**Moored sensor buoy for lake field sites**

**Who and why**
- Our laboratory watches water quality on several lakes. Field staff need a small floating buoy that takes pictures across the surface and logs readings from a water quality sonde.
- One person carries it, lowers it from a dock on a 7 mm line, and recovers it the same way.

**Volume and cost**
- 20 a year.
- A middle-priced instrument: cost matters, but a leak costs more than the buoy.

**Targets**
- Stowed size within 700 x 700 x 280 mm; mass under 8 kg.
- Stands on a flat dock with the sonde fitted.
- Carries a further instrument of 3 kg, hung in the water on a line. Heel stays under 5 degrees.
- Camera at least 50 mm above calm water with everything aboard.
- Sonde probes at least 0.25 m under the surface.
- Runs 10 hours at 7 W from 10.8 V, in summer sun at 30 C.
- Electronics sealed to IP67. Their enclosure also holds 0.7 bar from inside, in case a cell gives off gas.
- Electronics can be reached on site with the buoy assembled, using nothing more than a flat blade.

**Must fit**
- Sonde: 45 mm diameter, 200 mm long, 0.42 kg, 12 V, RS-485, on a 6.5 mm cable with a four-pin M12 plug (IEC 61076-2).
- Computer and camera: Raspberry Pi 4 and its camera module, which our software needs.
- Stocked clear domes: inner radius 43.5 mm, wall 3.75 mm, flat rim 102 mm. Lids use six M3 screws on a 108 mm circle.
- Stocked M10 enclosure fittings.

**Who makes it**
- A laboratory workshop with light machine tools.
- No money for moulds or press tools; one technician assembles.

**Design reasoning**

**What the water and the dock ask**

I expect about 7 kg with the sonde, so 10 kg with the hung instrument. That instrument pulls 30 N, off the centre line if it is to clear the sonde. On the dock nothing may hang below the floats, yet afloat the probes must be 0.25 m down. Inside the enclosure, 0.7 bar pushes on each end.

**One float or two**

A single float of 20 litres, 246 mm across and 445 mm long at the waterline, has a roll stiffness of 1000 x 9.81 x 0.445 x 0.246³/12 = 5.4 N m per radian. The instrument hung 56 mm off centre makes 1.7 N m, which is 18 degrees of heel before the height of the load counts.

Two 174 mm boat fenders, about 10 litres each, stand some 367 mm apart. Each has about 0.077 m² of waterplane, so they give 1000 x 9.81 x 2 x 0.077 x 0.18² = 49 N m per radian, or 2 degrees. They need no mould. With 10 kg on 20 litres they are about half sunk.

**Pipes that the floats slide on**

The fenders have eyes 536 mm apart. Half-inch schedule 40 PVC pipe, 21.3 mm outside, stretches the 20.6 mm eyes by 3 per cent, and friction holds them where they are set. Two parallel pipes keep each float straight, and with soapy water the floats slide by hand. I set them 170 mm left and 197 mm right of centre. The 630 mm pipes then govern the width.

Friction alone could let a float go. Someone who carries the buoy by one float hangs (7 - 1.2) x 9.81 = 57 N on eyes that slip at about 40 N while soapy. So a printed collar, pinned through the pipe by an M4 screw, stands outside each eye. It stops the float 262 mm from centre, and the float comes off once its two collars are unscrewed.

Each eye lifts with about 19 N. Allowing 50 N in waves and an eye pushed out to its collar, the moment is 50 x 0.262 = 13 N m. On a section modulus of 669 mm³ that is 20 MPa, under half of PVC's strength in a single pull; fatigue in waves, with the pipe warm from the sun, must be worked out before release. The collars' screw holes lie outside the eyes, where the pipe carries no bending.

**A deck that would sag**

The deck is 6.35 mm PVC sheet, 166 x 616 mm, carried by the pipes. With 50 N in the middle a plain sheet sags 50 x 536³/(48 x 2900 x 3540) = 16 mm. A sheet stiff enough by itself would be 17 mm thick and weigh 2.4 kg. Two stringers of the same 6.35 mm sheet, 24 mm deep and cemented into grooves, raise the second moment twentyfold. The sag is then about 1 mm for 1.1 kg. An 8 mm eye amidships in each stringer takes the instrument's line.

A U-bolt holds the bow pipe, so that pipe needs no holes amidships. At the stern its legs would stand 31 mm above the deck, where the electronics slide out. There I use a block under the pipe with countersunk screws.

The mooring line goes once round the deck between the bow pipe and the stringers' ends, which stop it creeping either way.

**A round enclosure, locked by a cord**

A flat lid over a 90 x 250 mm tray would be pushed off with 0.07 x 22,500 = 1,575 N and needs many screws. A round end with a 104.2 mm seat sees 600 N. I take a cast acrylic tube, 114.3 x 6.35 mm and 300 mm long, with an aluminium flange at each end.

Threads cut into the acrylic's 5 mm end wall would invite cracks. Instead a 2.6 mm nylon cord lies half in the flange and half in the tube, over 335 degrees. Its shear is 600/(304 x 2.6) = 0.8 MPa. It pulls out by hand through a tangent slot. A pin stops the flange turning, and notches under two tabs take a blade.

Each flange has two O-rings in glands 2.1 mm deep, squeezed 18 per cent after stretching. A third ring in the face is squeezed 24 per cent under the dome or the end cap. The cap carries the sonde socket, charge socket, switch, relief valve and vent.

Two printed straps hold the tube on saddles through foam, which is squeezed from 3 to 2 mm so that hard plastic never grips the acrylic.

**Everything comes out with the stern flange**

Four tie rods join the stern flange to two acetal bulkheads, with an ABS tray between them. Computer, power board and interface board stand on top; the battery hangs below. Its nine cells lie three wide and three long, and the pack of 56 x 200 mm just fits between the screw heads under the tray. The drying sachet sticks to its underside. A printed block on the front bulkhead carries the camera into the dome, with the lens ahead of the dome's retaining ring.

The whole unit slides out 345 mm over the deck. The flange's lip passes 4.5 mm above the deck and 1.5 mm above the pivot bracket's screw heads.

A 30 mm fan cools the processor and stirs the air along the wall and the metal ends.

**A sonde that folds away**

A fixed sonde deep enough for its probes would stop the buoy standing on a dock. So it rides on a 4.76 mm aluminium arm that swings 90 degrees. Stowed, its clamps stay 38 mm above the floats' underside, and the pivot bracket 17 mm. Swung down, the probes lie 0.32 to 0.36 m deep.

No motor is needed. Stowed, the weight makes about 1.4 N m: 0.42 kg at 0.28 m, plus arm and clamps. A wing nut 35 mm from the pivot, turned with 1 N m, clamps with about 830 N. Two faces at a friction of 0.2 hold 830 x 2 x 0.2 x 0.035 = 11.6 N m.

**Processes for twenty a year**

- Deck and stringers are routed from sheet. The grooves' round ends lie beyond the stringers' square ends.
- Pipes are sawn and drilled for the collars' screws, and their ends chamfered to open the eyes.
- Flanges, cap and dome ring are turned, then milled. The tube's seats are turned too, because a cast bore is not accurate enough for O-rings.
- Tray, bulkheads and arm are laser-cut flat parts.
- Clamps, collars, saddles, straps and brackets are printed in PETG, laid so that the main load runs along the layers or presses them together; the pivot bracket's top block and the fan's lightly loaded post bend across them. Metal inserts take the screws that have no nut. The collars' bores are turned to a light push fit on their pipes.
- Fenders, dome, fittings, sonde, battery, computer and camera are bought.

**Cables**

Board leads have a different number of ways each, so none can be crossed. The battery's lead leaves the pack's flat top and rises through a slot between the boards. The sonde's cable is tied to the stern pipe and crosses the arm's pivot axis, where swinging only bends it. It gives the tray 200 mm of travel; beyond that its plug is unscrewed.

**Assembly and service**

1. Cement the stringers; screw on saddles and pivot bracket; clamp the pipes.
2. Hang the arm with its sonde.
3. Build the tray onto the stern flange, push both ends into the tube and thread the cords.
4. Draw a vacuum through the vent to prove the seals, then shut it.
5. Strap the housing down, plug in the sonde, push on the floats, and screw on their collars.

For service, open the vent, pull the stern cord and pry the flange out. The battery is charged through the cap and the log read by radio, so this is rare.

**Check against the brief**

- Size: met, 630 x 616 x 228 mm as set. Floats moved more than 263 mm from centre would break the width limit, so the collars stop them at 262 mm.
- Mass: met by estimate, about 7 kg against 8: floats 2.4, deck and stringers 1.1, pipes 0.3, tube with flanges and cap 1.2, battery and sonde 0.9, the rest about 1.2.
- Stands on a dock with the sonde fitted: met, with 17 mm free under the pivot bracket.
- Payload and heel: met by calculation, 2 degrees with even floats. The uneven setting and the worse eye make 2.7 N m on about 45 N m per radian, once the height of the load counts, which is about 3 degrees. One float slid out alone to its collars would make it a little over 4.
- Camera height: met by calculation, about 80 mm with the payload aboard.
- Probe depth: met, 0.32 m at the shallowest.
- Ten hours: met by calculation. Two cells in parallel would give 10.8 x 6.7/7 = 10.3 h without the fan, but in heat the fan adds 0.8 W, and running throughout it would leave 9.3 h. So the battery has three in parallel, for 10.8 x 1.5 x 6.7/7.8 = 13.9 h with the fan always on.
- Summer sun: to be tested. I estimate 48 C inside, but a heat balance with the sun shining through the clear tube has to come first; the supply shuts down at a cell temperature of 55 C.
- IP67: to be tested.
- 0.7 bar: met by calculation at the cord (0.8 MPa), the tube's wall (0.07 x 52.1/5.05 = 0.7 MPa at the seats) and the cap's web (0.75 x 0.07 x 42²/3² = 10 MPa, some 30 at the ports' holes, where 6061-T6 yields at 276). The cord's groove leaves 3.65 mm of tube; bending at that notch is still to be calculated. The dome, its ring and their screws are to be tested.
- Access: met for reach and tools; the pull against the greased rings is to be tested.
- One person with the line: met for weight, 7 x 9.81 = 69 N. The buoy hangs by its bow, so the foam must be shown to hold the housing, or a stop added behind it.
- Stocked parts: met. The dome's 102 mm rim has a 102.2 mm recess, the lids' six M3 screws lie on 108 mm, M10 fittings pass 10.2 mm holes, and the sonde's plug has a four-pin M12 socket.
- Cost: not costed; parts and work must be priced for 20 a year before release.

Weak spots still open: the lowered sonde trims the bow up by an estimated 2 degrees, which tilts the picture. Either the camera mount is angled to suit, or the laboratory must agree to the tilt. The foam's grip on the tube while the flange is pulled is also to be tested.

design.py (build123d, millimetres) builds the pieces and their assembly, and ends with product, the parts list, where each made piece names the folder of its shop programs. Its other words: bodies: what moves as one, the first standing still; joins: how the copies of a body hold; joints: a tree, each at 0 in the pose drawn; after: joints that move first; holds_by: the pair that keeps a setting, or hand, or load; loose: taken away before the rest moves; lifted: off the floor for this move; stops: copies that meet at the end of a range; cables: drawn only; order: each copy with the way it comes from, and how far; show: about six seconds of the product at work; comes_out: pulls right out; bends: pressed aside as the other moves; carries: the load of its use; yearly: how many are made in a year; spec: the ratings, loads, sizes and flows of such a product; tools: tool points with their payload. Part 1 of 3:

FILE: design.py
"""Twin-fender sensor buoy: two boat fenders, two cross pipes, a deck, and a sealed camera and logger housing."""

import math

from build123d import *


# ---- Hulls: ribbed inflatable boat fenders of soft vinyl
HULL_D = 174
HULL_BODY = 488  # without the eye tabs
HULL_NOSE = 100  # each elliptic end
HULL_WALL = 3.5
TAB_T, TAB_R, TAB_EDGE, TAB_BLEND = 26, 31, 6, 12
EYE_D, EYE_MOUTH = 20.6, 1.5  # 13/16 inch: the soft eye stretches 3 % and grips its pipe; a hull slides at about 250 N dry, 40 N soaped
RIBS, RIB_W, RIB_L, RIB_H, RIB_CORNER = 8, 20, 244, 2, 7
RIB_FLANK = 40  # degrees from the skin
RIB_BEAD, RIB_SUNK = 2.5, 0.8  # a raised rim runs round each rib's face
SEAM_W, SEAM_H = 1.2, 0.3
VALVE_D, VALVE_HEAD, VALVE_L = 10, 14, 12  # in the stern
VALVE_SLOPE, VALVE_TURN = 45, 45  # up the nose, and round the axis
LEFT_HULL_X, RIGHT_HULL_X = -170, 197  # where the two slides are set

# ---- Frame
PIPE_D, PIPE_WALL, PIPE_L = 21.3, 2.8, 630  # 1/2 inch schedule 40 water pipe
PIPE_LEAD, PIPE_LEAD_L = 1, 1.7  # the ends open the eyes at 30 degrees
STOP_X, STOP_W, STOP_D, STOP_FLATS, STOP_BORE = 281, 12, 29, 26.5, 21.28  # a collar outside each eye keeps the hulls on the pipes, and the buoy within 700 mm
PIPE_SPAN = 536
DECK_W, DECK_L, DECK_T = 166, 616, 6.35
DECK_BOW, DECK_CORNER, DECK_EDGE = 16, 8, 2
STRINGER_X, STRINGER_L, STRINGER_H, STRINGER_END_H, STRINGER_TAPER = 56, 456, 24, 8, 140  # two ribs of the deck's sheet, cemented under it
STRINGER_LET_IN, STRINGER_PLAY, STRINGER_CORNER = 1.5, 0.1, 4
PAYLOAD_EYE_D, PAYLOAD_EYE_DROP = 8, 10  # amidships in each stringer, for the line of a further instrument
M6_HOLE, M4_HOLE, M3_HOLE, M25_HOLE = 6.6, 4.5, 3.4, 2.7
M6_SUNK_HEAD, M6_SINK = 13.44, 13.6  # ISO 10642
U_BOLT_D, U_BOLT_LEG, U_BOLT_THREAD = 6, 48, 36
U_BOLT_PITCH = PIPE_D + U_BOLT_D
PLATE_W, PLATE_L, PLATE_T, PLATE_CORNER = 18, 46, 1.9, 2
CLAMP_W, CLAMP_L, CLAMP_FLOOR, CLAMP_GAP, CLAMP_PITCH = 24, 50, 7, 0.3, 32  # the stern pipe is clamped from below, so that the tray passes over it
STRAP_SPAN = 116
STRAP_W, STRAP_T, STRAP_FOOT_T, STRAP_BOLT_X, STRAP_END_X = 22, 2.4, 3, 72, 81
LINER_W, LINER_T, LINER_SQUEEZE, LINER_WRAP, LINER_RIM = 18, 3, 1, 356, 0.8  # closed-cell foam, squeezed by a third
SADDLE_FLOOR, SADDLE_H, SADDLE_SCREW_X, SADDLE_PLAY = 2.5, 24, 44, 0.5
ROPE_D, ROPE_Y, KNOT_X = 7, -236, 94

# ---- Housing: the faces of a 100 mm stock enclosure
HOUSING_Y = -12
TUBE_D, TUBE_BORE, TUBE_L = 114.3, 101.6, 300
SEAT_D, SEAT_L, SEAT_LEAD = 104.2, 20.5, 1.2
PISTON_D, PISTON_L, PISTON_LEAD, LIP_T = 103.95, 19.1, 1, 7.9
FLANGE_BORE, COLLAR_BORE, COLLAR_L = 92, 88, 12
PRY_TAB_R, PRY_TAB_W, PRY_TAB_FLANK, PRY_TAB_ROOT = 59.5, 26, 45, 3
NOTCH_W, NOTCH_DEPTH, NOTCH_FLOOR_R, NOTCH_Y, NOTCH_CORNER = 9, 1.5, 54.5, 7.5, 3.5  # for a blade under each tab
CLOCK = 49  # the pry tabs, from level
SEAL_BORE, SEAL_CORD = 94.92, 2.62  # dash 154 O-ring
SEAL_GROOVE_D, SEAL_GROOVE_W, SEAL_ZS = 100, 3.5, (-9.25, -14.35)  # a static gland: the stretched rings are squeezed 18 %
FACE_GROOVE_W, FACE_GROOVE_DEPTH = 3.4, 2
CORD_D, CORD_Z, CORD_WRAP, CORD_TAIL = 2.6, -4.5, 335, 29
CORD_GRIP_D, CORD_GRIP_L = 5, 6
CORD_GROOVE_W, CORD_GROOVE_IN, CORD_GROOVE_OUT = 3, 101.2, 107  # square, not half round
CORD_EDGE, CORD_RAMP = 0.4, 0.7  # the O-rings pass this groove on 30 degree ramps
SLOT_W, KEY_SLOT_L, CORD_SLOT_L = 3.175, 4.5, 30
KEY_D, KEY_HOLE, KEY_L, KEY_R, KEY_OUT = 3, 2.97, 10, 56.7, 2.5
KEY_FLOOR_R = 55  # the key's slot is blind, and leaves the seal seat unbroken; its floor is gauged from that seat
LID_SCREWS, LID_CIRCLE = 6, 108
ROD_COUNT, ROD_CIRCLE, ROD_TAP, ROD_CLOCK = 4, 94, 7.5, 45
DOME_R, DOME_WALL, DOME_RIM_D = 43.5, 3.75, 102
RING_T, RING_BORE, RING_RECESS = 6.5, 95.2, 102.2
CAP_T, CAP_PILOT_D, CAP_PILOT_L, CAP_RECESS_D, CAP_WEB = 6.5, 91.8, 2, 84, 3
EDGE, LID_EDGE = 0.5, 0.3  # lead-ins and broken edges

# ---- Ports in the cap
PORT_SIZES = {"sonde": 16.2, "switch": 10.2, "charge": 10.2, "relief": 10.2, "vent": 10.2}  # for M16 and M10 bulkhead threads
PORT_CIRCLE, PORT_EDGE = 54, 0.2
PORT_CLOCK = 18  # the sonde's port, from level
PORT_SEAT_D, PORT_SEAT_DEPTH = 14, 1.15  # under each fitting's head
FITTING_AF, FITTING_D, FITTING_SHANK, FITTING_PLAIN = 17, 10, 17, 2
FITTING_HEAD, FITTING_BORE = 14, 5
RELIEF_HEAD, RELIEF_CAP_D, RELIEF_CAP_H, RELIEF_WAY = 8, 15, 12, 2.5
VENT_D, VENT_TAP, VENT_SEAT_D, VENT_LEAD_D, VENT_LEAD = 6, 12.5, 10, 6.6, 3.5
VENT_KNOB_D, VENT_KNOB_H, VENT_SHANK, VENT_PLAIN, VENT_CHAMFER = 15, 7, 10, 2, 0.7
SWITCH_HEAD, SWITCH_KNOB_D, SWITCH_KNOB_H = 8, 16, 10
# Sealed circular sockets to IEC 61076-2, A coded: the plug's thread, the insert, its depth, the panel thread and its pitch, the flange, the tail, the contacts, the nut
SONDE_PORT = dict(mate=12, core=8.4, deep=9, d=16, pitch=1.5, flange=20, face=4, tail=12, cup=4, pins=4, circle=5.5, nut=19, nut_t=3)
CHARGE_PORT = dict(mate=8, core=5.4, deep=7, d=10, pitch=0.75, flange=13, face=3, tail=12, cup=3, pins=3, circle=3.4, nut=12, nut_t=2.5)
SOCKET_SEAL, SOCKET_SEAT_W, SOCKET_SEAT_DEPTH, CONTACT_D = 1, 1.3, 0.75, 1
PLUG_D, PLUG_L, PLUG_REACH, PLUG_RING_L, PLUG_GLAND_L = 19, 55, 8.5, 5.5, 10
CHARGE_CAP_D, CHARGE_CAP_H, CHARGE_CAP_REACH = 13, 8, 6
SONDE_CABLE_D, CORES_D, WIRE_D, FAN_WIRE_D = 6.5, 3.5, 1.6, 1

# ---- Tray, measured from the middle of the tube
SHEET_T = 3
ROD_AF, ROD_L, ROD_STUD, ROD_STUD_PLAIN, ROD_SLOT, M3_CHAMFER = 5, 250, 9, 2, 3.2, 0.4
BULKHEAD_D, WINDOW_D, WINDOW_CORNER, BAR_TOP, BAR_BOTTOM = 99.4, 82, 4, 10, -14  # it passes the tightest cast bore, 99.5
TRAY_W, TRAY_TOP, TRAY_PLAY = 90, -4, 0.2
TONGUE_X, TONGUE_W = 22, 14
WIRE_SLOT_Y, WIRE_SLOT_W, WIRE_SLOT_L = 61.5, 20, 9
STANDOFF_AF, STANDOFF_L, BOARD_T, BOARD_CORNER = 5, 10, 1.6, 3
PI_W, PI_L, PI_Y = 56, 85, -60  # Raspberry Pi 4, with room before it to draw its card
PI_HOLES = [(x, y) for x in (-24.5, 24.5) for y in (-39, 19)]
PI_CSI, PI_CSI_H = (16.5, 2.5), 5.5
PI_CHIP, PI_CHIP_W, PI_CHIP_H, SINK_H = (-4.5, -13), 15, 2.4, 10
PI_HEADER, PI_PITCH, PI_HEADER_H, PI_PLUG_H, PI_PIN_W, PI_PIN_H = (-24.5, -10), 2.54, 2.5, 14, 0.64, 6
PI_KEY_PIN = 20  # a spare ground pin: cut off, and blanked in the plug, which then seats in one place and one way round only
CARD_W, CARD_L, CARD_T, CARD_OUT, CARD_SLOT_W, CARD_SLOT_L, CARD_SLOT_H = 11, 15, 0.8, 2.5, 13, 13, 1.4  # microSD
FAN_W, FAN_T, FAN_PITCH, FAN_HOLE, FAN_BORE, FAN_HUB, FAN_STRUT, FAN_BLADES, FAN_Z = 30, 10, 24, 3.2, 27.6, 16, 1.8, 7, 28
FAN_SEAT_W, FAN_SEAT_T, FAN_SEAT_BORE = 32, 6, 26
FAN_POST, FAN_POST_W, FAN_POST_L, FAN_POST_PITCH = (34, -104), 8, 20, 10
BOARD_W, BOARD_L, INTERFACE_Y, POWER_Y = 76, 50, 30, 93
BOARD_HOLES = [(x, y) for x in (-34.5, 34.5) for y in (-21.5, 21.5)]
XH_PITCH, XH_END, XH_FRONT, XH_BACK, XH_H, XH_MATED = 2.5, 2.45, 2.35, 3.4, 7, 9.8  # JST XH
POWER_SOCKETS = {"battery": (0, -18.5, 3), "link": (19, -18.5, 7), "cap": (-8, 19.5, 5)}  # x, y, ways; each lead has a number of ways of its own
INTERFACE_SOCKETS = {"link": (19, 19.5, 7), "sonde": (-6, 19.5, 4), "computer": (-9, -18.5, 14), "fan": (20, -18.5, 2)}
CELL_D, PACK_W, PACK_L, PACK_Y = 19.5, 56, 200, 7.5  # 3S3P 18650 in shrink sleeve, three wide and three long; its cups fit between the screw heads under the tray
PAD_W, PAD_L, PAD_T, PAD_SQUEEZED = 36, 96, 4, 2.8
CUP_WALL, CUP_L, CUP_PLAY, CUP_FOOT_T, CUP_SCREW_X, CUP_END_X, CUP_NOTCH = 2, 20, 0.5, 3, 38.5, 44, 12
SACHET_W, SACHET_L, SACHET_T = 44, 36, 8

# ---- Camera
MOUNT_W, MOUNT_L, MOUNT_TOP, MOUNT_BOTTOM, MOUNT_WALL, MOUNT_END = 50, 49, 12, -17, 2, 7
MOUNT_SCREW_X, MOUNT_SCREW_Z = 17, 4
CAMERA_W, CAMERA_TOP, CAMERA_BOTTOM, CAMERA_T = 25, 9.4, -14.5, 1  # Raspberry Pi camera, ribbon upward
CAMERA_HOLE_X, CAMERA_HOLE_Z, CAMERA_SPACER = 10.5, -12.5, 3
RIBBON_W, RIBBON_T, RIBBON_TOP, RIBBON_BEND, RIBBON_IN = 16, 0.3, 20, 6, 3

# ---- Water quality sonde on a swing arm: stowed under the deck ashore, upright afloat with its probes 0.35 m down
SONDE_D, SONDE_L, SONDE_GUARD, SONDE_GLAND_D, SONDE_GLAND_L = 45, 200, 70, 14, 12
PIVOT_Y, PIVOT_Z, SWING, SONDE_REACH = 220, 65, 90, 180  # the sonde's tail, from the pivot
ARM_X, ARM_T, ARM_W, ARM_PLAY = -33, 4.76, 30, 0.1
STUD_D, STUD_L, STUD_PLAIN, STUD_HEAD, STUD_HEAD_H = 6, 25, 5, 9.4, 1.3
QUADRANT_R, BRACKET_T, BRACKET_RIM, BRACKET_W, BRACKET_TOP_T, BRACKET_ROOT = 35, 8, 13, 42, 11, 3
BRACKET_SCREWS = [(x, y) for y in (-41, 6) for x in (14, 35)]
HANGER_REACHES = (200, 270)  # from the pivot
HANGER_W, HANGER_WALL, HANGER_SCREW_Z, INSERT_DEPTH = 20, 4, 8, 9.5
HANGER_SLIT, HANGER_LUG_T, HANGER_LUG_X, HANGER_CLAMP_X = 2, 5, 39, 33
TIE_X, TIE_W, TIE_T = 125, 3.6, 1.2

# ---- Places that follow from the sizes
PIPE_Z = HULL_D / 2 + SEAM_H
PIPE_YS = (-PIPE_SPAN / 2, PIPE_SPAN / 2)
COLLARS = [(x, y) for x in (-STOP_X, STOP_X) for y in PIPE_YS]
DECK_BOTTOM = PIPE_Z + PIPE_D / 2
DECK_TOP = DECK_BOTTOM + DECK_T
STRAP_YS = (HOUSING_Y - STRAP_SPAN / 2, HOUSING_Y + STRAP_SPAN / 2)
CRADLE_R = TUBE_D / 2 + LINER_T - LINER_SQUEEZE
AXIS_H = SADDLE_FLOOR + CRADLE_R
HOUSING_Z = DECK_TOP + AXIS_H
CORD_R = (CORD_GROOVE_IN + CORD_GROOVE_OUT) / 4
FACE_GROOVE_R = (SEAL_BORE + SEAL_CORD) / 2
REAR_BULKHEAD_Y = TUBE_L / 2 - PISTON_L  # the rear face of each bulkhead
FRONT_BULKHEAD_Y = REAR_BULKHEAD_Y - SHEET_T - ROD_L
TRAY_Y = FRONT_BULKHEAD_Y + ROD_L / 2
TRAY_BOTTOM = TRAY_TOP - SHEET_T
BOARD_Z = TRAY_TOP + STANDOFF_L
MOUNT_Y = FRONT_BULKHEAD_Y - SHEET_T
CAMERA_Y = MOUNT_Y - MOUNT_L - CAMERA_SPACER  # the back of its board
RIBBON_ENDS = (0, CAMERA_Y + CAMERA_SPACER / 2, CAMERA_TOP - RIBBON_IN), (PI_CSI[0], PI_Y + PI_CSI[1], BOARD_Z + BOARD_T + PI_CSI_H - RIBBON_IN)
CUP_Y = PACK_L / 2 + CUP_PLAY + CUP_WALL  # the outside of each cup, from the pack's middle
STANDOFFS = [(x, PI_Y + y) for x, y in PI_HOLES] + [(x, middle + y) for middle in (INTERFACE_Y, POWER_Y) for x, y in BOARD_HOLES]
CUP_SCREWS = [(x, PACK_Y + side * (CUP_Y - CUP_L / 2)) for x in (-CUP_SCREW_X, CUP_SCREW_X) for side in (-1, 1)]
U_BOLT_HOLES = [(0, PIPE_YS[0] + side * U_BOLT_PITCH / 2) for side in (-1, 1)]
CLAMP_HOLES = [(0, PIPE_YS[1] + side * CLAMP_PITCH / 2) for side in (-1, 1)]
STRAP_HOLES = [(x, y) for y in STRAP_YS for x in (-STRAP_BOLT_X, STRAP_BOLT_X)]
SADDLE_HOLES = [(x, y) for y in STRAP_YS for x in (-SADDLE_SCREW_X, SADDLE_SCREW_X)]
BRACKET_HOLES = [(ARM_X + x, PIVOT_Y + y) for x, y in BRACKET_SCREWS]
HANGER_HOLES = [(-reach, z) for reach in HANGER_REACHES for z in (-HANGER_SCREW_Z, HANGER_SCREW_Z)]
CARD_SPOT = (0, (CARD_L - PI_L) / 2 - CARD_OUT, -CARD_SLOT_H / 2)
FAN_SPOT = (PI_CHIP[0], PI_Y + PI_CHIP[1])
FAN_SCREWS = [(FAN_SPOT[0] + side * FAN_PITCH / 2, FAN_SPOT[1] + side * FAN_PITCH / 2) for side in (-1, 1)]
FAN_POST_SCREWS = [(FAN_POST[0], FAN_POST[1] + side * FAN_POST_PITCH / 2) for side in (-1, 1)]
HEADER_PINS = {n: ((n % 2 - 0.5) * PI_PITCH, ((n + 1) // 2 - 10.5) * PI_PITCH) for n in range(1, 41) if n != PI_KEY_PIN}

UP = (Align.CENTER, Align.CENTER, Align.MIN)
DOWN = (Align.CENTER, Align.CENTER, Align.MAX)


def polar(r, degrees):
    return r * math.cos(math.radians(degrees)), r * math.sin(math.radians(degrees))


LID_HOLES = [polar(LID_CIRCLE / 2, (k + 0.5) * 360 / LID_SCREWS) for k in range(LID_SCREWS)]
FLANGE_ROD_HOLES = [polar(ROD_CIRCLE / 2, CLOCK - ROD_CLOCK + k * 360 / ROD_COUNT) for k in range(ROD_COUNT)]
BULKHEAD_ROD_HOLES = [polar(ROD_CIRCLE / 2, ROD_CLOCK + k * 360 / ROD_COUNT) for k in range(ROD_COUNT)]
PORT_HOLES = {name: polar(PORT_CIRCLE / 2, CLOCK - PORT_CLOCK - k * 360 / len(PORT_SIZES)) for k, name in enumerate(PORT_SIZES)}


def rims(part, z):
    """The round edges at height z, smallest first."""
    return part.edges().filter_by(GeomType.CIRCLE).filter_by_position(Axis.Z, z - 0.01, z + 0.01).sort_by(SortBy.RADIUS)


# ======== Floats and frame


def valve_plane():
    """Tangent to the stern where the valve sits, z outward."""
    along, out = polar(1, VALVE_SLOPE)
    spot = Vector(0, HULL_BODY / 2 - HULL_NOSE * (1 - along), HULL_D / 2 * out)
    normal = Vector(0, along / HULL_NOSE, out / (HULL_D / 2))
    return Plane(spot.rotate(Axis.Y, VALVE_TURN), z_dir=normal.rotate(Axis.Y, VALVE_TURN))


def hull_rib(inset):
    """A rib on top of the hull; on the outside its face is sunk within a rim."""
    top = HULL_D / 2 + RIB_H - inset
    with BuildPart() as rib:
        for depth in (-0.5, 4 * RIB_H):
            out = depth / math.tan(math.radians(RIB_FLANK)) - inset * math.tan(math.radians(RIB_FLANK / 2))
            with BuildSketch(Plane.XY.offset(top - depth)):
                RectangleRounded(RIB_W + 2 * out, RIB_L + 2 * out, RIB_CORNER + out)
        loft()
        Cylinder(top, HULL_BODY, rotation=(90, 0, 0), mode=Mode.INTERSECT)
        if not inset:
            with BuildPart(mode=Mode.SUBTRACT):
                with BuildSketch(Plane.XY.offset(top + 1)):
                    RectangleRounded(RIB_W - 2 * RIB_BEAD, RIB_L - 2 * RIB_BEAD, RIB_CORNER - RIB_BEAD)
                extrude(amount=-2 * RIB_H)
                Cylinder(top - RIB_SUNK, HULL_BODY, rotation=(90, 0, 0), mode=Mode.SUBTRACT)
    return rib.part


def hull_form(inset=0):
    """The fender as a solid; with inset, the air inside a wall of that thickness."""
    r, nose, straight = HULL_D / 2 - inset, HULL_NOSE - inset, HULL_BODY / 2 - HULL_NOSE
    with BuildSketch() as outline:
        Rectangle(2 * r, 2 * straight)
        with Locations((0, -straight), (0, straight)):
            Ellipse(r, nose)
        split(bisect_by=Plane.YZ)
    with BuildPart() as barrel:
        revolve(outline.sketch, Axis.Y)
    with BuildPart() as tabs:
        with BuildSketch(Plane.YZ):
            SlotCenterToCenter(PIPE_SPAN, 2 * (TAB_R - inset))
        extrude(amount=TAB_T / 2 - inset, both=True)
        fillet(tabs.faces().filter_by(Plane.YZ).edges(), TAB_EDGE - inset)
    with BuildPart() as form:
        add([barrel.part, tabs.part])
        fillet(new_edges(barrel.part, tabs.part, combined=form.part), TAB_BLEND + inset)
        rib = hull_rib(inset)
        add([rib.rotate(Axis.Y, (k + 0.5) * 360 / RIBS) for k in range(RIBS)])
        with Locations(*[(0, y, 0) for y in PIPE_YS]):
            Cylinder(EYE_D / 2 + inset, 2 * TAB_T, rotation=(0, 90, 0), mode=Mode.SUBTRACT)
        if not inset:
            with Locations(*[Plane((side * (TAB_T / 2 - EYE_MOUTH), y, 0), z_dir=(side, 0, 0)) for y in PIPE_YS for side in (-1, 1)]):
                Cone(EYE_D / 2, EYE_D / 2 + 2 * EYE_MOUTH, 2 * EYE_MOUTH, align=UP, mode=Mode.SUBTRACT)
            with BuildSketch(Plane.YZ):  # the mould's seam
                Rectangle(2 * straight, 2 * (r + SEAM_H))
                with Locations((-straight, 0), (straight, 0)):
                    Ellipse(nose + SEAM_H, r + SEAM_H)
            extrude(amount=SEAM_W / 2, both=True)
    return form.part


def make_hull():
    with BuildPart() as hull:
        add(hull_form())
        add(hull_form(HULL_WALL), mode=Mode.SUBTRACT)
        with Locations(valve_plane()):
            CounterSinkHole(VALVE_D / 2, VALVE_HEAD / 2, 2 * HULL_WALL, 90)
    return hull.part


def make_valve():
    with BuildPart() as valve:
        Cylinder(VALVE_D / 2 - 0.02, VALVE_L, align=DOWN)
        chamfer(rims(valve, -VALVE_L), 2 * EDGE)
        Cone(VALVE_D / 2, VALVE_HEAD / 2, (VALVE_HEAD - VALVE_D) / 2, align=DOWN)
        Cylinder(4, 1, align=UP)  # its screw
        with Locations((0, 0, 1)):
            Box(1, 8, 1, align=DOWN, mode=Mode.SUBTRACT)
    return valve.part


def make_cross_pipe():
    end, bore, r = PIPE_L / 2, PIPE_D / 2 - PIPE_WALL, PIPE_D / 2
    with BuildPart() as pipe:
        with BuildSketch():
            Polygon((-end, bore), (end, bore), (end, r - PIPE_LEAD), (end - PIPE_LEAD_L, r), (PIPE_LEAD_L - end, r), (-end, r - PIPE_LEAD), align=None)
        revolve(axis=Axis.X)
        with Locations((-STOP_X, 0, 0), (STOP_X, 0, 0)):  # for the collars' screws
            Cylinder(M4_HOLE / 2, 2 * PIPE_D, mode=Mode.SUBTRACT)
    return pipe.part


def deck_outline():
    x, y = DECK_W / 2, DECK_L / 2 - DECK_BOW
    with BuildSketch() as outline:
        with BuildLine():
            ThreePointArc((-x, -y), (0, -DECK_L / 2), (x, -y))
            Line((x, -y), (x, y))
            ThreePointArc((x, y), (0, DECK_L / 2), (-x, y))
            Line((-x, y), (-x, -y))
        make_face()
        fillet(outline.vertices(), DECK_CORNER)
    return outline.sketch


def stringer_grooves():
    width = DECK_T + STRINGER_PLAY
    with BuildSketch() as grooves:
        with GridLocations(2 * STRINGER_X, 0, 2, 1):
            SlotCenterToCenter(STRINGER_L, width, rotation=90)
    return grooves.sketch


def make_deck():
    with BuildPart() as deck:
        extrude(deck_outline(), DECK_T)
        fillet(deck.edges().group_by(Axis.Z)[-1], DECK_EDGE)
        extrude(stringer_grooves(), STRINGER_LET_IN, mode=Mode.SUBTRACT)
        with Locations(*U_BOLT_HOLES, *STRAP_HOLES):
            Hole(M6_HOLE / 2)
        with Locations(*SADDLE_HOLES, *BRACKET_HOLES):
            Hole(M4_HOLE / 2)
        with Locations(*[(x, y, DECK_T) for x, y in CLAMP_HOLES]):
            CounterSinkHole(M6_HOLE / 2, M6_SINK / 2, counter_sink_angle=90)
    return deck.part


def stringer_outline():
    """Along x; the deck's underside lies at y = 0."""
    end, belly = STRINGER_L / 2, STRINGER_L / 2 - STRINGER_TAPER
    with BuildSketch() as outline:
        Polygon((end, STRINGER_LET_IN), (-end, STRINGER_LET_IN), (-end, -STRINGER_END_H), (-belly, -STRINGER_H), (belly, -STRINGER_H), (end, -STRINGER_END_H), align=None)
        fillet(outline.vertices().group_by(Axis.Y)[1], STRINGER_CORNER)
        with Locations((0, -PAYLOAD_EYE_DROP)):
            Circle(PAYLOAD_EYE_D / 2, mode=Mode.SUBTRACT)
    return outline.sketch


def make_stringer():
    with BuildPart() as stringer:
        extrude(stringer_outline(), DECK_T)
    return stringer.part


def make_pipe_clamp():
    """The pipe lies along x; two screws squeeze it against the deck until the block seats there."""
    top = PIPE_D / 2 - CLAMP_GAP
    with BuildPart() as clamp:
        with BuildSketch(Plane.YZ) as section:
            with Locations((0, top)):
                Rectangle(CLAMP_L, top + PIPE_D / 2 + CLAMP_FLOOR, align=(Align.CENTER, Align.MAX))
            Circle(PIPE_D / 2, mode=Mode.SUBTRACT)
            Rectangle(PIPE_D, PIPE_D, align=(Align.CENTER, Align.MIN), mode=Mode.SUBTRACT)
            chamfer(section.vertices().group_by(Axis.Y)[-1], EDGE)
        extrude(amount=CLAMP_W / 2, both=True)
        with GridLocations(0, CLAMP_PITCH, 1, 2):
            Hole(M6_HOLE / 2)
    return clamp.part


def make_pipe_collar():
    """A ring round x, flat above and below for the screw that pins it to the pipe."""
    with BuildPart() as collar:
        with BuildSketch(Plane.YZ):
            Circle(STOP_D / 2)
            Rectangle(2 * STOP_D, STOP_FLATS, mode=Mode.INTERSECT)
            Circle(STOP_BORE / 2, mode=Mode.SUBTRACT)
        extrude(amount=STOP_W / 2, both=True)
        Cylinder(M4_HOLE / 2, 2 * STOP_D, mode=Mode.SUBTRACT)
    return collar.part


def make_u_bolt():
    r = U_BOLT_PITCH / 2
    with BuildPart() as bolt:
        with BuildLine(Plane.YZ):
            Line((-r, U_BOLT_LEG), (-r, 0))
            ThreePointArc((-r, 0), (0, -r), (r, 0))
            Line((r, 0), (r, U_BOLT_LEG))
        with BuildSketch(Plane((0, -r, U_BOLT_LEG))):
            Circle(U_BOLT_D / 2)
        sweep()
        chamfer(rims(bolt, U_BOLT_LEG), EDGE)
    return bolt.part


def plate_outline():
    with BuildSketch() as outline:
        RectangleRounded(PLATE_W, PLATE_L, PLATE_CORNER)
        with GridLocations(0, U_BOLT_PITCH, 1, 2):
            Circle(M6_HOLE / 2, mode=Mode.SUBTRACT)
    return outline.sketch


def make_u_bolt_plate():
    with BuildPart() as plate:
        extrude(plate_outline(), PLATE_T)
    return plate.part


def make_saddle():
    with BuildPart() as saddle:
        with BuildSketch(Plane.XZ) as section:
            Rectangle(2 * (CRADLE_R - SADDLE_PLAY), SADDLE_H, align=(Align.CENTER, Align.MIN))
            with Locations((0, AXIS_H)):
                Circle(CRADLE_R - LINER_RIM, mode=Mode.SUBTRACT)
            fillet(section.vertices().group_by(Axis.Y)[-1], 2)
        extrude(amount=STRAP_W / 2, both=True)
        with BuildSketch(Plane.YZ):  # the liner's channel, its sides sloped for the printer
            with Locations((0, SADDLE_FLOOR)):
                Trapezoid(LINER_W + 4 * LINER_RIM, 2 * LINER_RIM, 135, align=(Align.CENTER, Align.MIN))
        revolve(axis=Axis((0, 0, AXIS_H), (0, 1, 0)), mode=Mode.SUBTRACT)
        with GridLocations(2 * SADDLE_SCREW_X, 0, 2, 1):
            Cylinder(2.5, 10, align=UP, mode=Mode.SUBTRACT)  # for M4 inserts
    return saddle.part


def make_strap():
    with BuildPart() as strap:
        with BuildSketch(Plane.XZ) as section:
            Rectangle(2 * STRAP_END_X, STRAP_FOOT_T, align=(Align.CENTER, Align.MIN))
            for r, mode in ((CRADLE_R + STRAP_T, Mode.ADD), (CRADLE_R, Mode.SUBTRACT)):
                Rectangle(2 * r, AXIS_H, align=(Align.CENTER, Align.MIN), mode=mode)
                with Locations((0, AXIS_H)):
                    Circle(r, mode=mode)
            fillet(section.vertices().group_by(Axis.Y)[1], 1)
        extrude(amount=STRAP_W / 2, both=True)
        with GridLocations(2 * STRAP_BOLT_X, 0, 2, 1):
            Hole(M6_HOLE / 2)
    return strap.part


def make_liner():
    with BuildPart() as liner:
        with BuildSketch(Plane.XZ):
            with Locations((TUBE_D / 2 + LINER_T / 2, 0)):
                Rectangle(LINER_T, LINER_W)
        revolve(axis=Axis.Z, revolution_arc=LINER_WRAP)
    return liner.part


def make_pivot_bracket():
    """The arm swings about x against the face x = 0; the slot's ends stop its clamp stud."""
    top, reach = DECK_BOTTOM - PIVOT_Z, QUADRANT_R + BRACKET_RIM
    play = math.degrees((M6_HOLE - STUD_D) / 2 / QUADRANT_R)
    with BuildPart() as bracket:
        with BuildSketch(Plane.YZ) as plate:
            with BuildLine():
                Polyline((0, -reach), (BRACKET_RIM, -reach), (BRACKET_RIM, top), (-reach, top), (-reach, 0))
                CenterArc((0, 0), reach, 180, SWING)
            make_face()
            fillet(plate.vertices().group_by(Axis.X)[-1].sort_by(Axis.Y)[0], BRACKET_RIM - 1)
            Circle(M6_HOLE / 2, mode=Mode.SUBTRACT)
            SlotArc(Edge.make_circle(QUADRANT_R, start_angle=180 + play, end_angle=180 + SWING - play), M6_HOLE, mode=Mode.SUBTRACT)
        extrude(amount=BRACKET_T)
        with Locations((0, BRACKET_RIM, top)):
            Box(BRACKET_W, reach + BRACKET_RIM, BRACKET_TOP_T, align=(Align.MIN, Align.MAX, Align.MAX))
        fillet(bracket.edges().filter_by(Axis.Y).sort_by_distance((BRACKET_T, 0, top - BRACKET_TOP_T))[0], BRACKET_ROOT)
        with Locations(*[(x, y, top) for x, y in BRACKET_SCREWS]):
            Hole(2.5, INSERT_DEPTH)  # for M4 inserts
    return bracket.part


def arm_outline():
    """It reaches along -x from its pivot."""
    reach = HANGER_REACHES[-1]
    with BuildSketch() as outline:
        with Locations((-reach / 2, 0)):
            SlotCenterToCenter(reach, ARM_W)
        Circle(M6_HOLE / 2, mode=Mode.SUBTRACT)
        with Locations((-QUADRANT_R, 0)):
            Circle(STUD_D / 2, mode=Mode.SUBTRACT)
        with Locations(*HANGER_HOLES):
            Circle(M4_HOLE / 2, mode=Mode.SUBTRACT)
    return outline.sketch


def make_sonde_arm():
    with BuildPart() as arm:
        extrude(arm_outline(), ARM_T)
    return arm.part


def make_hanger():
    """A slit clamp round y; its foot lies on the arm."""
    with BuildPart() as hanger:
        with BuildSketch(Plane.XZ) as section:
            Circle(SONDE_D / 2 + HANGER_WALL)
            Rectangle(-ARM_X, ARM_W, align=(Align.MAX, Align.CENTER))
            Rectangle(HANGER_LUG_X, HANGER_SLIT + 2 * HANGER_LUG_T, align=(Align.MIN, Align.CENTER))
            fillet([corner for corner in section.vertices() if abs(corner.Y) > 0.1], 2)
            Circle(SONDE_D / 2, mode=Mode.SUBTRACT)
            Rectangle(HANGER_LUG_X, HANGER_SLIT, align=(Align.MIN, Align.CENTER), mode=Mode.SUBTRACT)
        extrude(amount=HANGER_W / 2, both=True)
        with Locations(*[Plane((ARM_X, 0, z), z_dir=(-1, 0, 0)) for z in (-HANGER_SCREW_Z, HANGER_SCREW_Z)]):
            Hole(2.5, INSERT_DEPTH)  # for M4 inserts
        with Locations((HANGER_CLAMP_X, 0, 0)):
            Cylinder(M4_HOLE / 2, 4 * HANGER_LUG_T, mode=Mode.SUBTRACT)
    return hanger.part


def make_sonde():
    """Along z from its tail: the body, then six probes in a slotted guard."""
    body = SONDE_L - SONDE_GUARD
    with BuildPart() as sonde:
        Cylinder(SONDE_D / 2, SONDE_L, align=UP)
        chamfer(sonde.edges().filter_by(GeomType.CIRCLE), 1.5)
        Cylinder(SONDE_GLAND_D / 2, SONDE_GLAND_L, align=DOWN)
        with Locations((0, 0, SONDE_L)):
            Hole(SONDE_D / 2 - 2.5, SONDE_GUARD)
        for angle in (0, 60, 120):
            with BuildSketch(Plane.XZ.rotated((0, 0, angle))):
                with Locations((0, body + SONDE_GUARD / 2)):
                    SlotOverall(SONDE_GUARD - 20, 12, rotation=90)
            extrude(amount=SONDE_D, both=True, mode=Mode.SUBTRACT)
        for k, (d, length) in enumerate(((12, 50), (12, 55), (10, 40), (12, 35), (5, 45), (8, 10))):  # oxygen, pH, conductivity, turbidity, temperature, pressure
            with Locations((*polar(12.5, 60 * k), body)):
                Cylinder(d / 2, length, align=UP)
    return sonde.part


def make_cable_tie():
    """Round the rear pipe, at the origin, and the sonde cable behind it."""
    with BuildPart() as tie:
        for grow, mode in ((TIE_T, Mode.ADD), (0, Mode.SUBTRACT)):
            big, small, apart = PIPE_D / 2 + grow, SONDE_CABLE_D / 2 + grow, (PIPE_D + SONDE_CABLE_D) / 2
            touch = math.degrees(math.acos((big - small) / apart))
            with BuildSketch(Plane.YZ):
                with BuildLine():
                    pipe_side = CenterArc((0, 0), big, touch, 360 - 2 * touch)
                    cable_side = CenterArc((apart, 0), small, -touch, 2 * touch)
                    Line(pipe_side @ 1, cable_side @ 0)
                    Line(cable_side @ 1, pipe_side @ 0)
                make_face()
            extrude(amount=TIE_W / 2, both=True, mode=mode)
        with Locations((0, 0, -PIPE_D / 2 - TIE_T / 2)):
            Box(6.2, 6.4, 4.6, align=DOWN)
    return tie.part


def make_mooring_knot():
    """Two half hitches round the rope's standing part, which runs along x."""
    with BuildPart() as knot:
        with Locations(*[Plane((side * (ROPE_D - 1) / 2, 0, 0), z_dir=(1, 0.25, 0)) for side in (-1, 1)]):
            Torus(ROPE_D, ROPE_D / 2)
    return knot.part


# ======== Housing


def make_tube():
    with BuildPart() as tube:
        Cylinder(TUBE_D / 2, TUBE_L)
        chamfer(tube.edges().filter_by(GeomType.CIRCLE), EDGE)
        Hole(TUBE_BORE / 2)
        with BuildPart(Plane.XY.offset(TUBE_L / 2), mode=Mode.PRIVATE) as seat:
            Cylinder(SEAT_D / 2, SEAT_L, align=DOWN)
            Cone(SEAT_D / 2, SEAT_D / 2 + SEAT_LEAD * math.tan(math.radians(30)), SEAT_LEAD, align=DOWN)
            with Locations((0, 0, CORD_Z)):
                Cylinder(CORD_GROOVE_OUT / 2, CORD_GROOVE_W)
            with Locations(*[Plane((0, 0, CORD_Z + side * CORD_GROOVE_W / 2), z_dir=(0, 0, side)) for side in (-1, 1)]):
                Cone(SEAT_D / 2 + CORD_EDGE, SEAT_D / 2, CORD_RAMP, align=UP)
            with BuildSketch(Plane.YZ.offset(-CORD_GROOVE_IN / 2)):  # the cord's tangent way in
                with Locations((-CORD_SLOT_L / 2, TUBE_L / 2 + CORD_Z)):
                    SlotCenterToCenter(CORD_SLOT_L, SLOT_W)
            extrude(amount=-TUBE_D / 2)
            with BuildSketch(Plane.YZ.offset(KEY_FLOOR_R)):  # the key's slot
                with Locations((0, TUBE_L / 2)):
                    SlotOverall(2 * KEY_SLOT_L, SLOT_W, rotation=90)
            extrude(amount=TUBE_D / 2)
        add([seat.part, seat.part.mirror(Plane.XY)], mode=Mode.SUBTRACT)
    return tube.part


def lip_outline():
    with BuildSketch() as outline:
        x, y = math.sqrt(PRY_TAB_R**2 - PRY_TAB_W**2 / 4), PRY_TAB_W / 2
        back, out = polar(PRY_TAB_W / 2, PRY_TAB_FLANK)
        with PolarLocations(0, 2):
            with Locations((x, 0)):
                Polygon((-back, -y - out), (back, out - y), (back, y - out), (-back, y + out), align=None)
        Circle(PRY_TAB_R, mode=Mode.INTERSECT)
        Circle(TUBE_D / 2)
        fillet([corner for corner in outline.vertices() if Vector(corner).length < TUBE_D / 2 + 0.1 and abs(corner.Y) > 1], PRY_TAB_ROOT)
    return outline.sketch


def notch_outlines():
    with BuildSketch() as notches:
        with PolarLocations(0, 2):
            with Locations((NOTCH_FLOOR_R, NOTCH_Y)):
                RectangleRounded(2 * NOTCH_W, NOTCH_W, NOTCH_CORNER, align=(Align.MIN, Align.CENTER))
    return notches.sketch


def make_flange():
    """The tube's end lies at z = 0; x points to the key."""
    with BuildPart() as flange:
        Cylinder(PISTON_D / 2, PISTON_L, align=DOWN)
        chamfer(rims(flange, -PISTON_L), PISTON_LEAD)
        for z, width, root in [(CORD_Z, CORD_GROOVE_W, CORD_GROOVE_IN), *[(z, SEAL_GROOVE_W, SEAL_GROOVE_D) for z in SEAL_ZS]]:
            with BuildSketch(Plane.XY.offset(z)):
                Circle(TUBE_D / 2)
                Circle(root / 2, mode=Mode.SUBTRACT)
            extrude(amount=width / 2, both=True, mode=Mode.SUBTRACT)
        extrude(lip_outline(), LIP_T)
        extrude(notch_outlines(), NOTCH_DEPTH, mode=Mode.SUBTRACT)
        with Locations((0, 0, LIP_T)):
            CounterBoreHole(COLLAR_BORE / 2, FLANGE_BORE / 2, LIP_T + PISTON_L - COLLAR_L)
        chamfer([rims(flange, LIP_T).sort_by(SortBy.LENGTH)[-1], rims(flange, -PISTON_L)[0]], EDGE)  # both mouths of the bore
        with BuildSketch(Plane.XY.offset(LIP_T)):
            Circle(FACE_GROOVE_R + FACE_GROOVE_W / 2)
            Circle(FACE_GROOVE_R - FACE_GROOVE_W / 2, mode=Mode.SUBTRACT)
        extrude(amount=-FACE_GROOVE_DEPTH, mode=Mode.SUBTRACT)
        with Locations(*LID_HOLES):
            Hole(1.5)  # M3
        with Locations((KEY_R, 0)):
            Hole(KEY_HOLE / 2)
        with Locations(*[(x, y, -PISTON_L) for x, y in FLANGE_ROD_HOLES]):
            Cylinder(1.5, ROD_TAP, align=UP, mode=Mode.SUBTRACT)  # M3
            Cylinder(1.25, ROD_TAP + 2, align=UP, mode=Mode.SUBTRACT)
    return flange.part


def make_dome():
    with BuildPart() as dome:
        Sphere(DOME_R + DOME_WALL, arc_size1=0, align=UP)
        Cylinder(DOME_RIM_D / 2, DOME_WALL, align=UP)
        Sphere(DOME_R, arc_size1=0, align=UP, mode=Mode.SUBTRACT)
    return dome.part


def make_dome_ring():
    with BuildPart() as ring:
        Cylinder(TUBE_D / 2, RING_T, align=UP)
        Hole(RING_BORE / 2)
        Cylinder(RING_RECESS / 2, DOME_WALL, align=UP, mode=Mode.SUBTRACT)
        chamfer(rims(ring, RING_T), LID_EDGE)
        chamfer(rims(ring, 0)[0], LID_EDGE)
        with Locations(*LID_HOLES):
            Hole(M3_HOLE / 2)
    return ring.part


def make_end_cap():
    with BuildPart() as cap:
        Cylinder(TUBE_D / 2, CAP_T, align=UP)
        Cylinder(CAP_PILOT_D / 2, CAP_PILOT_L, align=DOWN)
        chamfer(rims(cap, CAP_T), LID_EDGE)
        chamfer(rims(cap, -CAP_PILOT_L), EDGE)
        with Locations(*LID_HOLES):
            Hole(M3_HOLE / 2)
        with Locations((0, 0, CAP_T - CAP_WEB)):
            Cylinder(CAP_RECESS_D / 2, CAP_T, align=DOWN, mode=Mode.SUBTRACT)
        for name, d in PORT_SIZES.items():
            with Locations((*PORT_HOLES[name], CAP_T)):
                CounterSinkHole(d / 2, d / 2 + PORT_EDGE, counter_sink_angle=90)
    return cap.part


def hexagon(across, height):
    """A length of hexagon bar on z = 0, its upper corners turned off."""
    with BuildPart() as bar:
        Cylinder(0.6 * across, height, align=UP)
        chamfer(rims(bar, height), 0.1 * across)
        with BuildSketch():
            RegularPolygon(across / 2, 6, major_radius=False)
        extrude(amount=height, mode=Mode.INTERSECT)
    return bar.part


def fitting(head):
    """An M10 bulkhead bolt, its head on z = 0 with a groove for its O-ring."""
    with BuildPart() as bolt:
        add(hexagon(FITTING_AF, head))
        Cylinder(PORT_SEAT_D / 2, PORT_SEAT_DEPTH, align=UP, mode=Mode.SUBTRACT)
        with Locations((0, 0, PORT_SEAT_DEPTH)):
            Cylinder(FITTING_D / 2, FITTING_SHANK + PORT_SEAT_DEPTH, align=DOWN)
        chamfer(rims(bolt, -FITTING_SHANK), 2 * EDGE)
    return bolt.part


def make_relief_valve():
    """Its poppet sits in the head, between the way in through the shank and the outlets in the cap."""
    with BuildPart() as valve:
        add(fitting(RELIEF_HEAD))
        with Locations((0, 0, RELIEF_HEAD)):
            Cylinder(RELIEF_CAP_D / 2, RELIEF_CAP_H, align=UP)
        chamfer(rims(valve, RELIEF_HEAD + RELIEF_CAP_H), 2 * EDGE)
        Cylinder(FITTING_BORE / 2, FITTING_SHANK, align=DOWN, mode=Mode.SUBTRACT)
        with Locations((0, 0, RELIEF_HEAD + RELIEF_CAP_H / 2)):
            Cylinder(RELIEF_WAY / 2, RELIEF_CAP_D + 1, rotation=(90, 0, 0), mode=Mode.SUBTRACT)
    return valve.part


def make_panel_socket(mate, core, deep, d, flange, face, tail, cup, pins, circle, **_):
    """Its flange seats on z = 0 over an O-ring; the plug comes from +z, and the leads are soldered to the cups behind."""
    with BuildPart() as socket:
        Cylinder(flange / 2, face, align=UP)
        chamfer(rims(socket, face), LID_EDGE)
        Cylinder(d / 2 + SOCKET_SEAT_W, SOCKET_SEAT_DEPTH, align=UP, mode=Mode.SUBTRACT)
        with Locations((0, 0, face)):
            Cylinder(d / 2, face + tail, align=DOWN)
            Hole(mate / 2, deep)
        chamfer(rims(socket, -tail), EDGE)
        with Locations((0, 0, face - EDGE)):
            Cylinder(core / 2, deep, align=DOWN)
            with PolarLocations(circle / 2, pins):
                Hole(CONTACT_D / 2 + 0.02, deep)
            with Locations((0, core / 2, 0)):  # the keyway
                Box(0.9, 0.7, deep - EDGE, align=DOWN, mode=Mode.SUBTRACT)
        with Locations((0, 0, -tail)):
            with PolarLocations(circle / 2, pins):
                Cylinder(0.7 * CONTACT_D, cup, align=DOWN)
    return socket.part


def knurled(d, height, flutes):
    with BuildPart() as grip:
        with BuildSketch():
            Circle(d / 2)
            with PolarLocations(d / 2, flutes):
                Circle(0.6, mode=Mode.SUBTRACT)
        extrude(amount=height)
    return grip.part


def screw_sleeve(port, reach):
    """The threaded sleeve that enters a panel socket, round its insert."""
    with BuildPart() as sleeve:
        Cylinder(port["mate"] / 2, reach, align=DOWN)
        chamfer(rims(sleeve, -reach), LID_EDGE)
        Hole(port["core"] / 2 + 0.15)
    return sleeve.part


def make_sonde_plug():
    end = PLUG_L - PLUG_REACH
    with BuildPart() as plug:
        add([screw_sleeve(SONDE_PORT, PLUG_REACH), knurled(SONDE_PORT["flange"], PLUG_RING_L, 16)])
        with Locations((0, 0, PLUG_RING_L)):
            Cylinder(PLUG_D / 2 - EDGE, end - PLUG_GLAND_L - PLUG_RING_L, align=UP)
        with Locations((0, 0, end - PLUG_GLAND_L)):
            add(knurled(PLUG_D, PLUG_GLAND_L, 12))
        with Locations((0, 0, end)):
            Hole(SONDE_CABLE_D / 2, PLUG_GLAND_L)
        with PolarLocations(SONDE_PORT["circle"] / 2, SONDE_PORT["pins"]):
            Cylinder(CONTACT_D / 2, PLUG_REACH - 1.5, align=DOWN)
    return plug.part


def make_charge_cap():
    with BuildPart() as cap:
        add([screw_sleeve(CHARGE_PORT, CHARGE_CAP_REACH), knurled(CHARGE_CAP_D, CHARGE_CAP_H, 12)])
    return cap.part


def make_vent():
    with BuildPart() as bolt:
        add(fitting(FITTING_HEAD))
        with Locations((0, 0, FITTING_HEAD)):
            CounterBoreHole(FITTING_BORE / 2, VENT_SEAT_D / 2, PORT_SEAT_DEPTH)
            CounterBoreHole(VENT_D / 2, VENT_LEAD_D / 2, VENT_LEAD, VENT_TAP)  # M6, free where the plug's thread runs out
    return bolt.part


def make_vent_plug():
    with BuildPart() as plug:
        Cylinder(VENT_KNOB_D / 2, VENT_KNOB_H, align=UP)  # knurled
        Cylinder(VENT_D / 2, VENT_SHANK, align=DOWN)
        chamfer(rims(plug, VENT_KNOB_H) + rims(plug, -VENT_SHANK), VENT_CHAMFER)
    return plug.part


def make_switch():
    with BuildPart() as switch:
        add(fitting(SWITCH_HEAD))
        with Locations((0, 0, SWITCH_HEAD)):
            Hole(3, 6)
    return switch.part


def make_switch_knob():
    with BuildPart() as knob:
        Cylinder(SWITCH_KNOB_D / 2, SWITCH_KNOB_H, align=UP)
        chamfer(rims(knob, SWITCH_KNOB_H), 1)
        with Locations((0, -SWITCH_KNOB_D / 2, 3), (0, SWITCH_KNOB_D / 2, 3)):
            Box(SWITCH_KNOB_D, SWITCH_KNOB_D - 5, SWITCH_KNOB_H, align=UP, mode=Mode.SUBTRACT)
        Cylinder(2.97, 6, align=DOWN)
    return knob.part


def make_locking_cord():
    """It lies round z, and leaves the groove at -x toward +y."""
    with BuildPart() as cord:
        with BuildLine():
            Line((-CORD_R, CORD_TAIL), (-CORD_R, 0))
            CenterArc((0, 0), CORD_R, 180, CORD_WRAP)
        with BuildSketch(Plane((-CORD_R, CORD_TAIL, 0), z_dir=(0, 1, 0))):
            Circle(CORD_D / 2)
        sweep()
        with Locations(Plane((-CORD_R, CORD_TAIL, 0), z_dir=(0, 1, 0))):
            Cylinder(CORD_GRIP_D / 2, CORD_GRIP_L, align=UP)
    return cord.part


# ======== Tray


def make_tie_rod():
    with BuildPart() as rod:
        Cylinder(1.5, ROD_STUD, align=DOWN)  # M3
        chamfer(rims(rod, -ROD_STUD), M3_CHAMFER)
        add(hexagon(ROD_AF, ROD_L))
        with Locations((0, 0, ROD_L)):
            Hole(1.5, ROD_TAP)  # M3
            Hole(1.25, ROD_TAP + 2)
    return rod.part


def bulkhead_outline():
    with BuildSketch() as windows:
        Circle(WINDOW_D / 2)
        with Locations((0, (BAR_TOP + BAR_BOTTOM) / 2)):
            Rectangle(BULKHEAD_D, BAR_TOP - BAR_BOTTOM, mode=Mode.SUBTRACT)
        fillet([corner for corner in windows.vertices() if abs(corner.X) > 1], WINDOW_CORNER)
    with BuildSketch() as outline:
        Circle(BULKHEAD_D / 2)
        add(windows.sketch, mode=Mode.SUBTRACT)
        with PolarLocations(ROD_CIRCLE / 2 + ROD_SLOT, ROD_COUNT, ROD_CLOCK):  # open to the rim, where a hole would leave too thin a web
            SlotCenterToCenter(2 * ROD_SLOT, ROD_SLOT, mode=Mode.SUBTRACT)
        with Locations((-MOUNT_SCREW_X, MOUNT_SCREW_Z), (MOUNT_SCREW_X, MOUNT_SCREW_Z)):
            Circle(M3_HOLE / 2, mode=Mode.SUBTRACT)
        with Locations(*[(x, TRAY_TOP - SHEET_T / 2) for x in (-TONGUE_X, TONGUE_X)]):
            Rectangle(TONGUE_W + 2 * TRAY_PLAY, SHEET_T + 2 * TRAY_PLAY, mode=Mode.SUBTRACT)
    return outline.sketch


def make_bulkhead():
    with BuildPart() as bulkhead:
        extrude(bulkhead_outline(), SHEET_T)
    return bulkhead.part


def tray_outline():
    with BuildSketch() as outline:
        with Locations((0, TRAY_Y)):
            RectangleRounded(TRAY_W, ROD_L - 2 * TRAY_PLAY, 2)
            with GridLocations(2 * TONGUE_X, 0, 2, 1):
                RectangleRounded(TONGUE_W, ROD_L + 2 * (SHEET_T - TRAY_PLAY), 1)
        with Locations(*STANDOFFS):
            Circle(M25_HOLE / 2, mode=Mode.SUBTRACT)
        with Locations(*CUP_SCREWS, *FAN_POST_SCREWS):
            Circle(M3_HOLE / 2, mode=Mode.SUBTRACT)
        with Locations((0, WIRE_SLOT_Y)):
            SlotOverall(WIRE_SLOT_W, WIRE_SLOT_L, mode=Mode.SUBTRACT)
    return outline.sketch


def make_tray():
    with BuildPart() as tray:
        extrude(tray_outline(), SHEET_T)
    return tray.part

def make_battery_cup():
    """It hangs from z = 0; its closed end lies at y = 0 and it opens toward -y."""
    width, depth = PACK_W + 2 * CUP_PLAY, PAD_SQUEEZED + CELL_D
    hang = (Align.CENTER, Align.MAX)
    with BuildPart() as cup:
        with BuildSketch(Plane.XZ) as section:
            Rectangle(width + 2 * CUP_WALL, depth + CUP_WALL, align=hang)
            fillet(section.vertices().group_by(Axis.Y)[0], CELL_D / 2 + CUP_WALL)
            Rectangle(2 * CUP_END_X, CUP_FOOT_T, align=hang)
            Rectangle(CUP_NOTCH, depth - 6, align=hang, mode=Mode.SUBTRACT)  # a way out for gas from the cells' ends
        extrude(amount=CUP_L)
        with BuildSketch(Plane.XZ.offset(CUP_WALL)) as pocket:
            Rectangle(width, depth, align=hang)
            fillet(pocket.vertices().group_by(Axis.Y)[0], CELL_D / 2)
        extrude(amount=CUP_L, mode=Mode.SUBTRACT)
        with Locations((-CUP_SCREW_X, -CUP_L / 2), (CUP_SCREW_X, -CUP_L / 2)):
            Hole(M3_HOLE / 2)
    return cup.part


def pad_outline():
    with BuildSketch() as outline:
        RectangleRounded(PAD_W, PAD_L, 3)
    return outline.sketch


def make_battery_pad():
    with BuildPart() as pad:
        extrude(pad_outline(), PAD_T)
    return pad.part


def make_battery():
    with BuildPart() as pack:
        with BuildSketch(Plane.XZ):
            SlotOverall(PACK_W, CELL_D)
        extrude(amount=PACK_L / 2, both=True)
        fillet(pack.faces().filter_by(Plane.XZ).edges(), 1.5)
    return pack.part


def make_desiccant():
    with BuildPart() as sachet:
        Box(SACHET_W, SACHET_L, SACHET_T, align=DOWN)
        fillet(sachet.edges(), 3)
    return sachet.part


def circuit_board():
    with BuildPart() as board:
        with BuildSketch():
            RectangleRounded(BOARD_W, BOARD_L, BOARD_CORNER)
            with Locations(*BOARD_HOLES):
                Circle(M25_HOLE / 2, mode=Mode.SUBTRACT)
        extrude(amount=BOARD_T)
    return board.part


def make_power_board():
    return circuit_board()


def make_interface_board():
    return circuit_board()


def make_socket(ways):
    """An upright JST XH header, its row of pins along x."""
    width = (ways - 1) * XH_PITCH + 2 * XH_END
    with BuildPart() as socket:
        with Locations((0, (XH_FRONT - XH_BACK) / 2, 0)):
            Box(width, XH_FRONT + XH_BACK, XH_H, align=UP)
        with Locations((0, 0, XH_MATED)):
            add(make_plug(ways), mode=Mode.SUBTRACT)
    return socket.part


def make_plug(ways):
    """Its wires leave at z = 0; two ribs key it to the header."""
    with BuildPart() as plug:
        with Locations((0, (XH_FRONT - XH_BACK) / 2, 0)):
            Box((ways - 1) * XH_PITCH + 3.2, 4.1, 7.8, align=DOWN)
        with Locations(*[(side * (ways - 1) * XH_PITCH / 2, XH_FRONT - 0.5, 0) for side in (-1, 1)]):
            Box(1, 1, 6, align=DOWN)
    return plug.part


def make_computer():
    """Card slot toward -y, USB and network sockets toward +y."""
    with BuildPart() as pi:
        with BuildSketch():
            RectangleRounded(PI_W, PI_L, BOARD_CORNER)
            with Locations(*PI_HOLES):
                Circle(M25_HOLE / 2, mode=Mode.SUBTRACT)
        extrude(amount=BOARD_T)
        parts = [  # x, y, width, length, height
            (19, 36.5, 13.2, 17.3, 16), (1, 36.5, 13.2, 17.3, 16), (-17.75, 34.5, 16, 21.3, 13.5),  # USB, USB, network
            (25.5, -31.3, 7.4, 9, 3.2), (25.5, -16.5, 7.6, 6.6, 3), (25.5, -3, 7.6, 6.6, 3), (23, 11.5, 14.5, 7, 6),  # supply, video, video, audio
            (*PI_CHIP, PI_CHIP_W, PI_CHIP_W, PI_CHIP_H), (-4.5, 3, 14.5, 10, 1), (-14, -30.5, 13, 10.5, 1.6),  # processor, memory, radio
            (*PI_CSI, 22, 3, PI_CSI_H), (0, -38.5, 22, 3, PI_CSI_H), (*PI_HEADER, 2 * PI_PITCH, 20 * PI_PITCH, PI_HEADER_H),  # camera, display, header
        ]
        for x, y, *size in parts:
            with Locations((x, y, BOARD_T)):
                Box(*size, align=UP)
        with Locations((*PI_HEADER, BOARD_T + PI_HEADER_H)):
            with Locations(*HEADER_PINS.values()):
                Box(PI_PIN_W, PI_PIN_W, PI_PIN_H, align=UP)
        with Locations((0, (CARD_SLOT_L - PI_L) / 2, 0)):
            Box(CARD_SLOT_W, CARD_SLOT_L, CARD_SLOT_H, align=DOWN)
        with Locations(CARD_SPOT):
            add(make_memory_card(), mode=Mode.SUBTRACT)
        with Locations((*PI_CSI, BOARD_T + PI_CSI_H)):
            Box(RIBBON_W, RIBBON_T, RIBBON_IN, align=DOWN, mode=Mode.SUBTRACT)
    return pi.part


def make_memory_card():
    with BuildPart() as card:
        with BuildSketch():
            RectangleRounded(CARD_W, CARD_L, 0.8)
        extrude(amount=CARD_T / 2, both=True)
    return card.part


def make_heat_sink():
    with BuildPart() as sink:
        Box(PI_CHIP_W - 1, PI_CHIP_W - 1, 1.5, align=UP)
        with GridLocations(2.6, 0, 6, 1):
            Box(1, PI_CHIP_W - 1, SINK_H, align=UP)
    return sink.part


def make_fan_frame():
    """It blows toward -z, through the struts at z = 0."""
    with BuildPart() as frame:
        with BuildSketch():
            RectangleRounded(FAN_W, FAN_W, 2.5)
            Circle(FAN_BORE / 2, mode=Mode.SUBTRACT)
            with GridLocations(FAN_PITCH, FAN_PITCH, 2, 2):
                Circle(FAN_HOLE / 2, mode=Mode.SUBTRACT)
        extrude(amount=FAN_T)
        with BuildSketch():
            Circle(FAN_HUB / 2)
            with PolarLocations((FAN_HUB + FAN_BORE) / 4, 3, 90):
                Rectangle((FAN_BORE - FAN_HUB) / 2 + 1, 3)
        extrude(amount=FAN_STRUT)
    return frame.part


def make_fan_rotor():
    height = FAN_T - FAN_STRUT - 2 * EDGE
    with BuildPart() as rotor:
        Cylinder(FAN_HUB / 2, height)
        fillet(rims(rotor, height / 2), EDGE)
        with PolarLocations((FAN_HUB + FAN_BORE) / 4 - 1, FAN_BLADES):
            Box((FAN_BORE - FAN_HUB) / 2 + 1, height + 1, 0.6, rotation=(40, 0, 0))
        Cylinder(FAN_BORE / 2 - EDGE, height, mode=Mode.INTERSECT)
    return rotor.part


def make_fan_bracket():
    """A post on the tray holds the fan's seat over the processor and the ribbon; in the housing's coordinates."""
    (x, y), (post_x, post_y), half = FAN_SPOT, FAN_POST, FAN_SEAT_W / 2
    with BuildPart() as bracket:
        with BuildSketch(Plane.XY.offset(FAN_Z)) as seat:
            Polygon((x + half, y + half), (x - half, y + half), (x - half, y - half), (x + half / 2, y - half), (post_x - FAN_POST_W / 2, post_y - FAN_POST_L / 2),
                    (post_x + FAN_POST_W / 2, post_y - FAN_POST_L / 2), (post_x + FAN_POST_W / 2, post_y + FAN_POST_L / 2), (x + half, y), align=None)
            fillet(seat.vertices().group_by(Axis.X)[0], 3)
            with Locations(FAN_SPOT):
                Circle(FAN_SEAT_BORE / 2, mode=Mode.SUBTRACT)
            with Locations(*FAN_SCREWS):
                Circle(2, mode=Mode.SUBTRACT)  # for M3 inserts
        extrude(amount=-FAN_SEAT_T)
        with Locations((*FAN_POST, TRAY_TOP)):
            Box(FAN_POST_W, FAN_POST_L, FAN_Z - TRAY_TOP, align=UP)
        with Locations(*[(x, y, TRAY_TOP) for x, y in FAN_POST_SCREWS]):
            Cylinder(2, MOUNT_END, align=UP, mode=Mode.SUBTRACT)  # for M3 inserts
    return bracket.part


def make_header_plug():
    """It covers the whole header; the way over the missing pin is blanked."""
    with BuildPart() as plug:
        Box(2 * PI_PITCH, 20 * PI_PITCH, PI_PLUG_H, align=UP)
        with Locations(*HEADER_PINS.values()):
            Box(PI_PIN_W, PI_PIN_W, PI_PIN_H, align=UP, mode=Mode.SUBTRACT)
            with Locations((0, 0, PI_PIN_H)):  # the wires' ways to the crimps
                Box(1.8, 1.8, PI_PLUG_H, align=UP, mode=Mode.SUBTRACT)
    return plug.part


def make_camera_mount():
    """It stands on the bulkhead at y = 0 and reaches into the dome; open below."""
    with BuildPart() as mount:
        with Locations((0, -MOUNT_L / 2, MOUNT_BOTTOM)):
            Box(MOUNT_W, MOUNT_L, MOUNT_TOP - MOUNT_BOTTOM, align=UP)
            fillet(mount.edges().filter_by(Axis.Z), 2)
            Box(MOUNT_W - 2 * MOUNT_WALL, MOUNT_L - 2 * MOUNT_END, MOUNT_TOP - MOUNT_BOTTOM - MOUNT_WALL, align=UP, mode=Mode.SUBTRACT)
        with Locations(*[Plane((x, 0, MOUNT_SCREW_Z), z_dir=(0, 1, 0)) for x in (-MOUNT_SCREW_X, MOUNT_SCREW_X)]):
            Hole(2, MOUNT_END)  # for M3 inserts
        with Locations(*[Plane((x, -MOUNT_L, CAMERA_HOLE_Z), z_dir=(0, -1, 0)) for x in (-CAMERA_HOLE_X, CAMERA_HOLE_X)]):
            Hole(1.5, MOUNT_END)  # for M2 inserts
    return mount.part
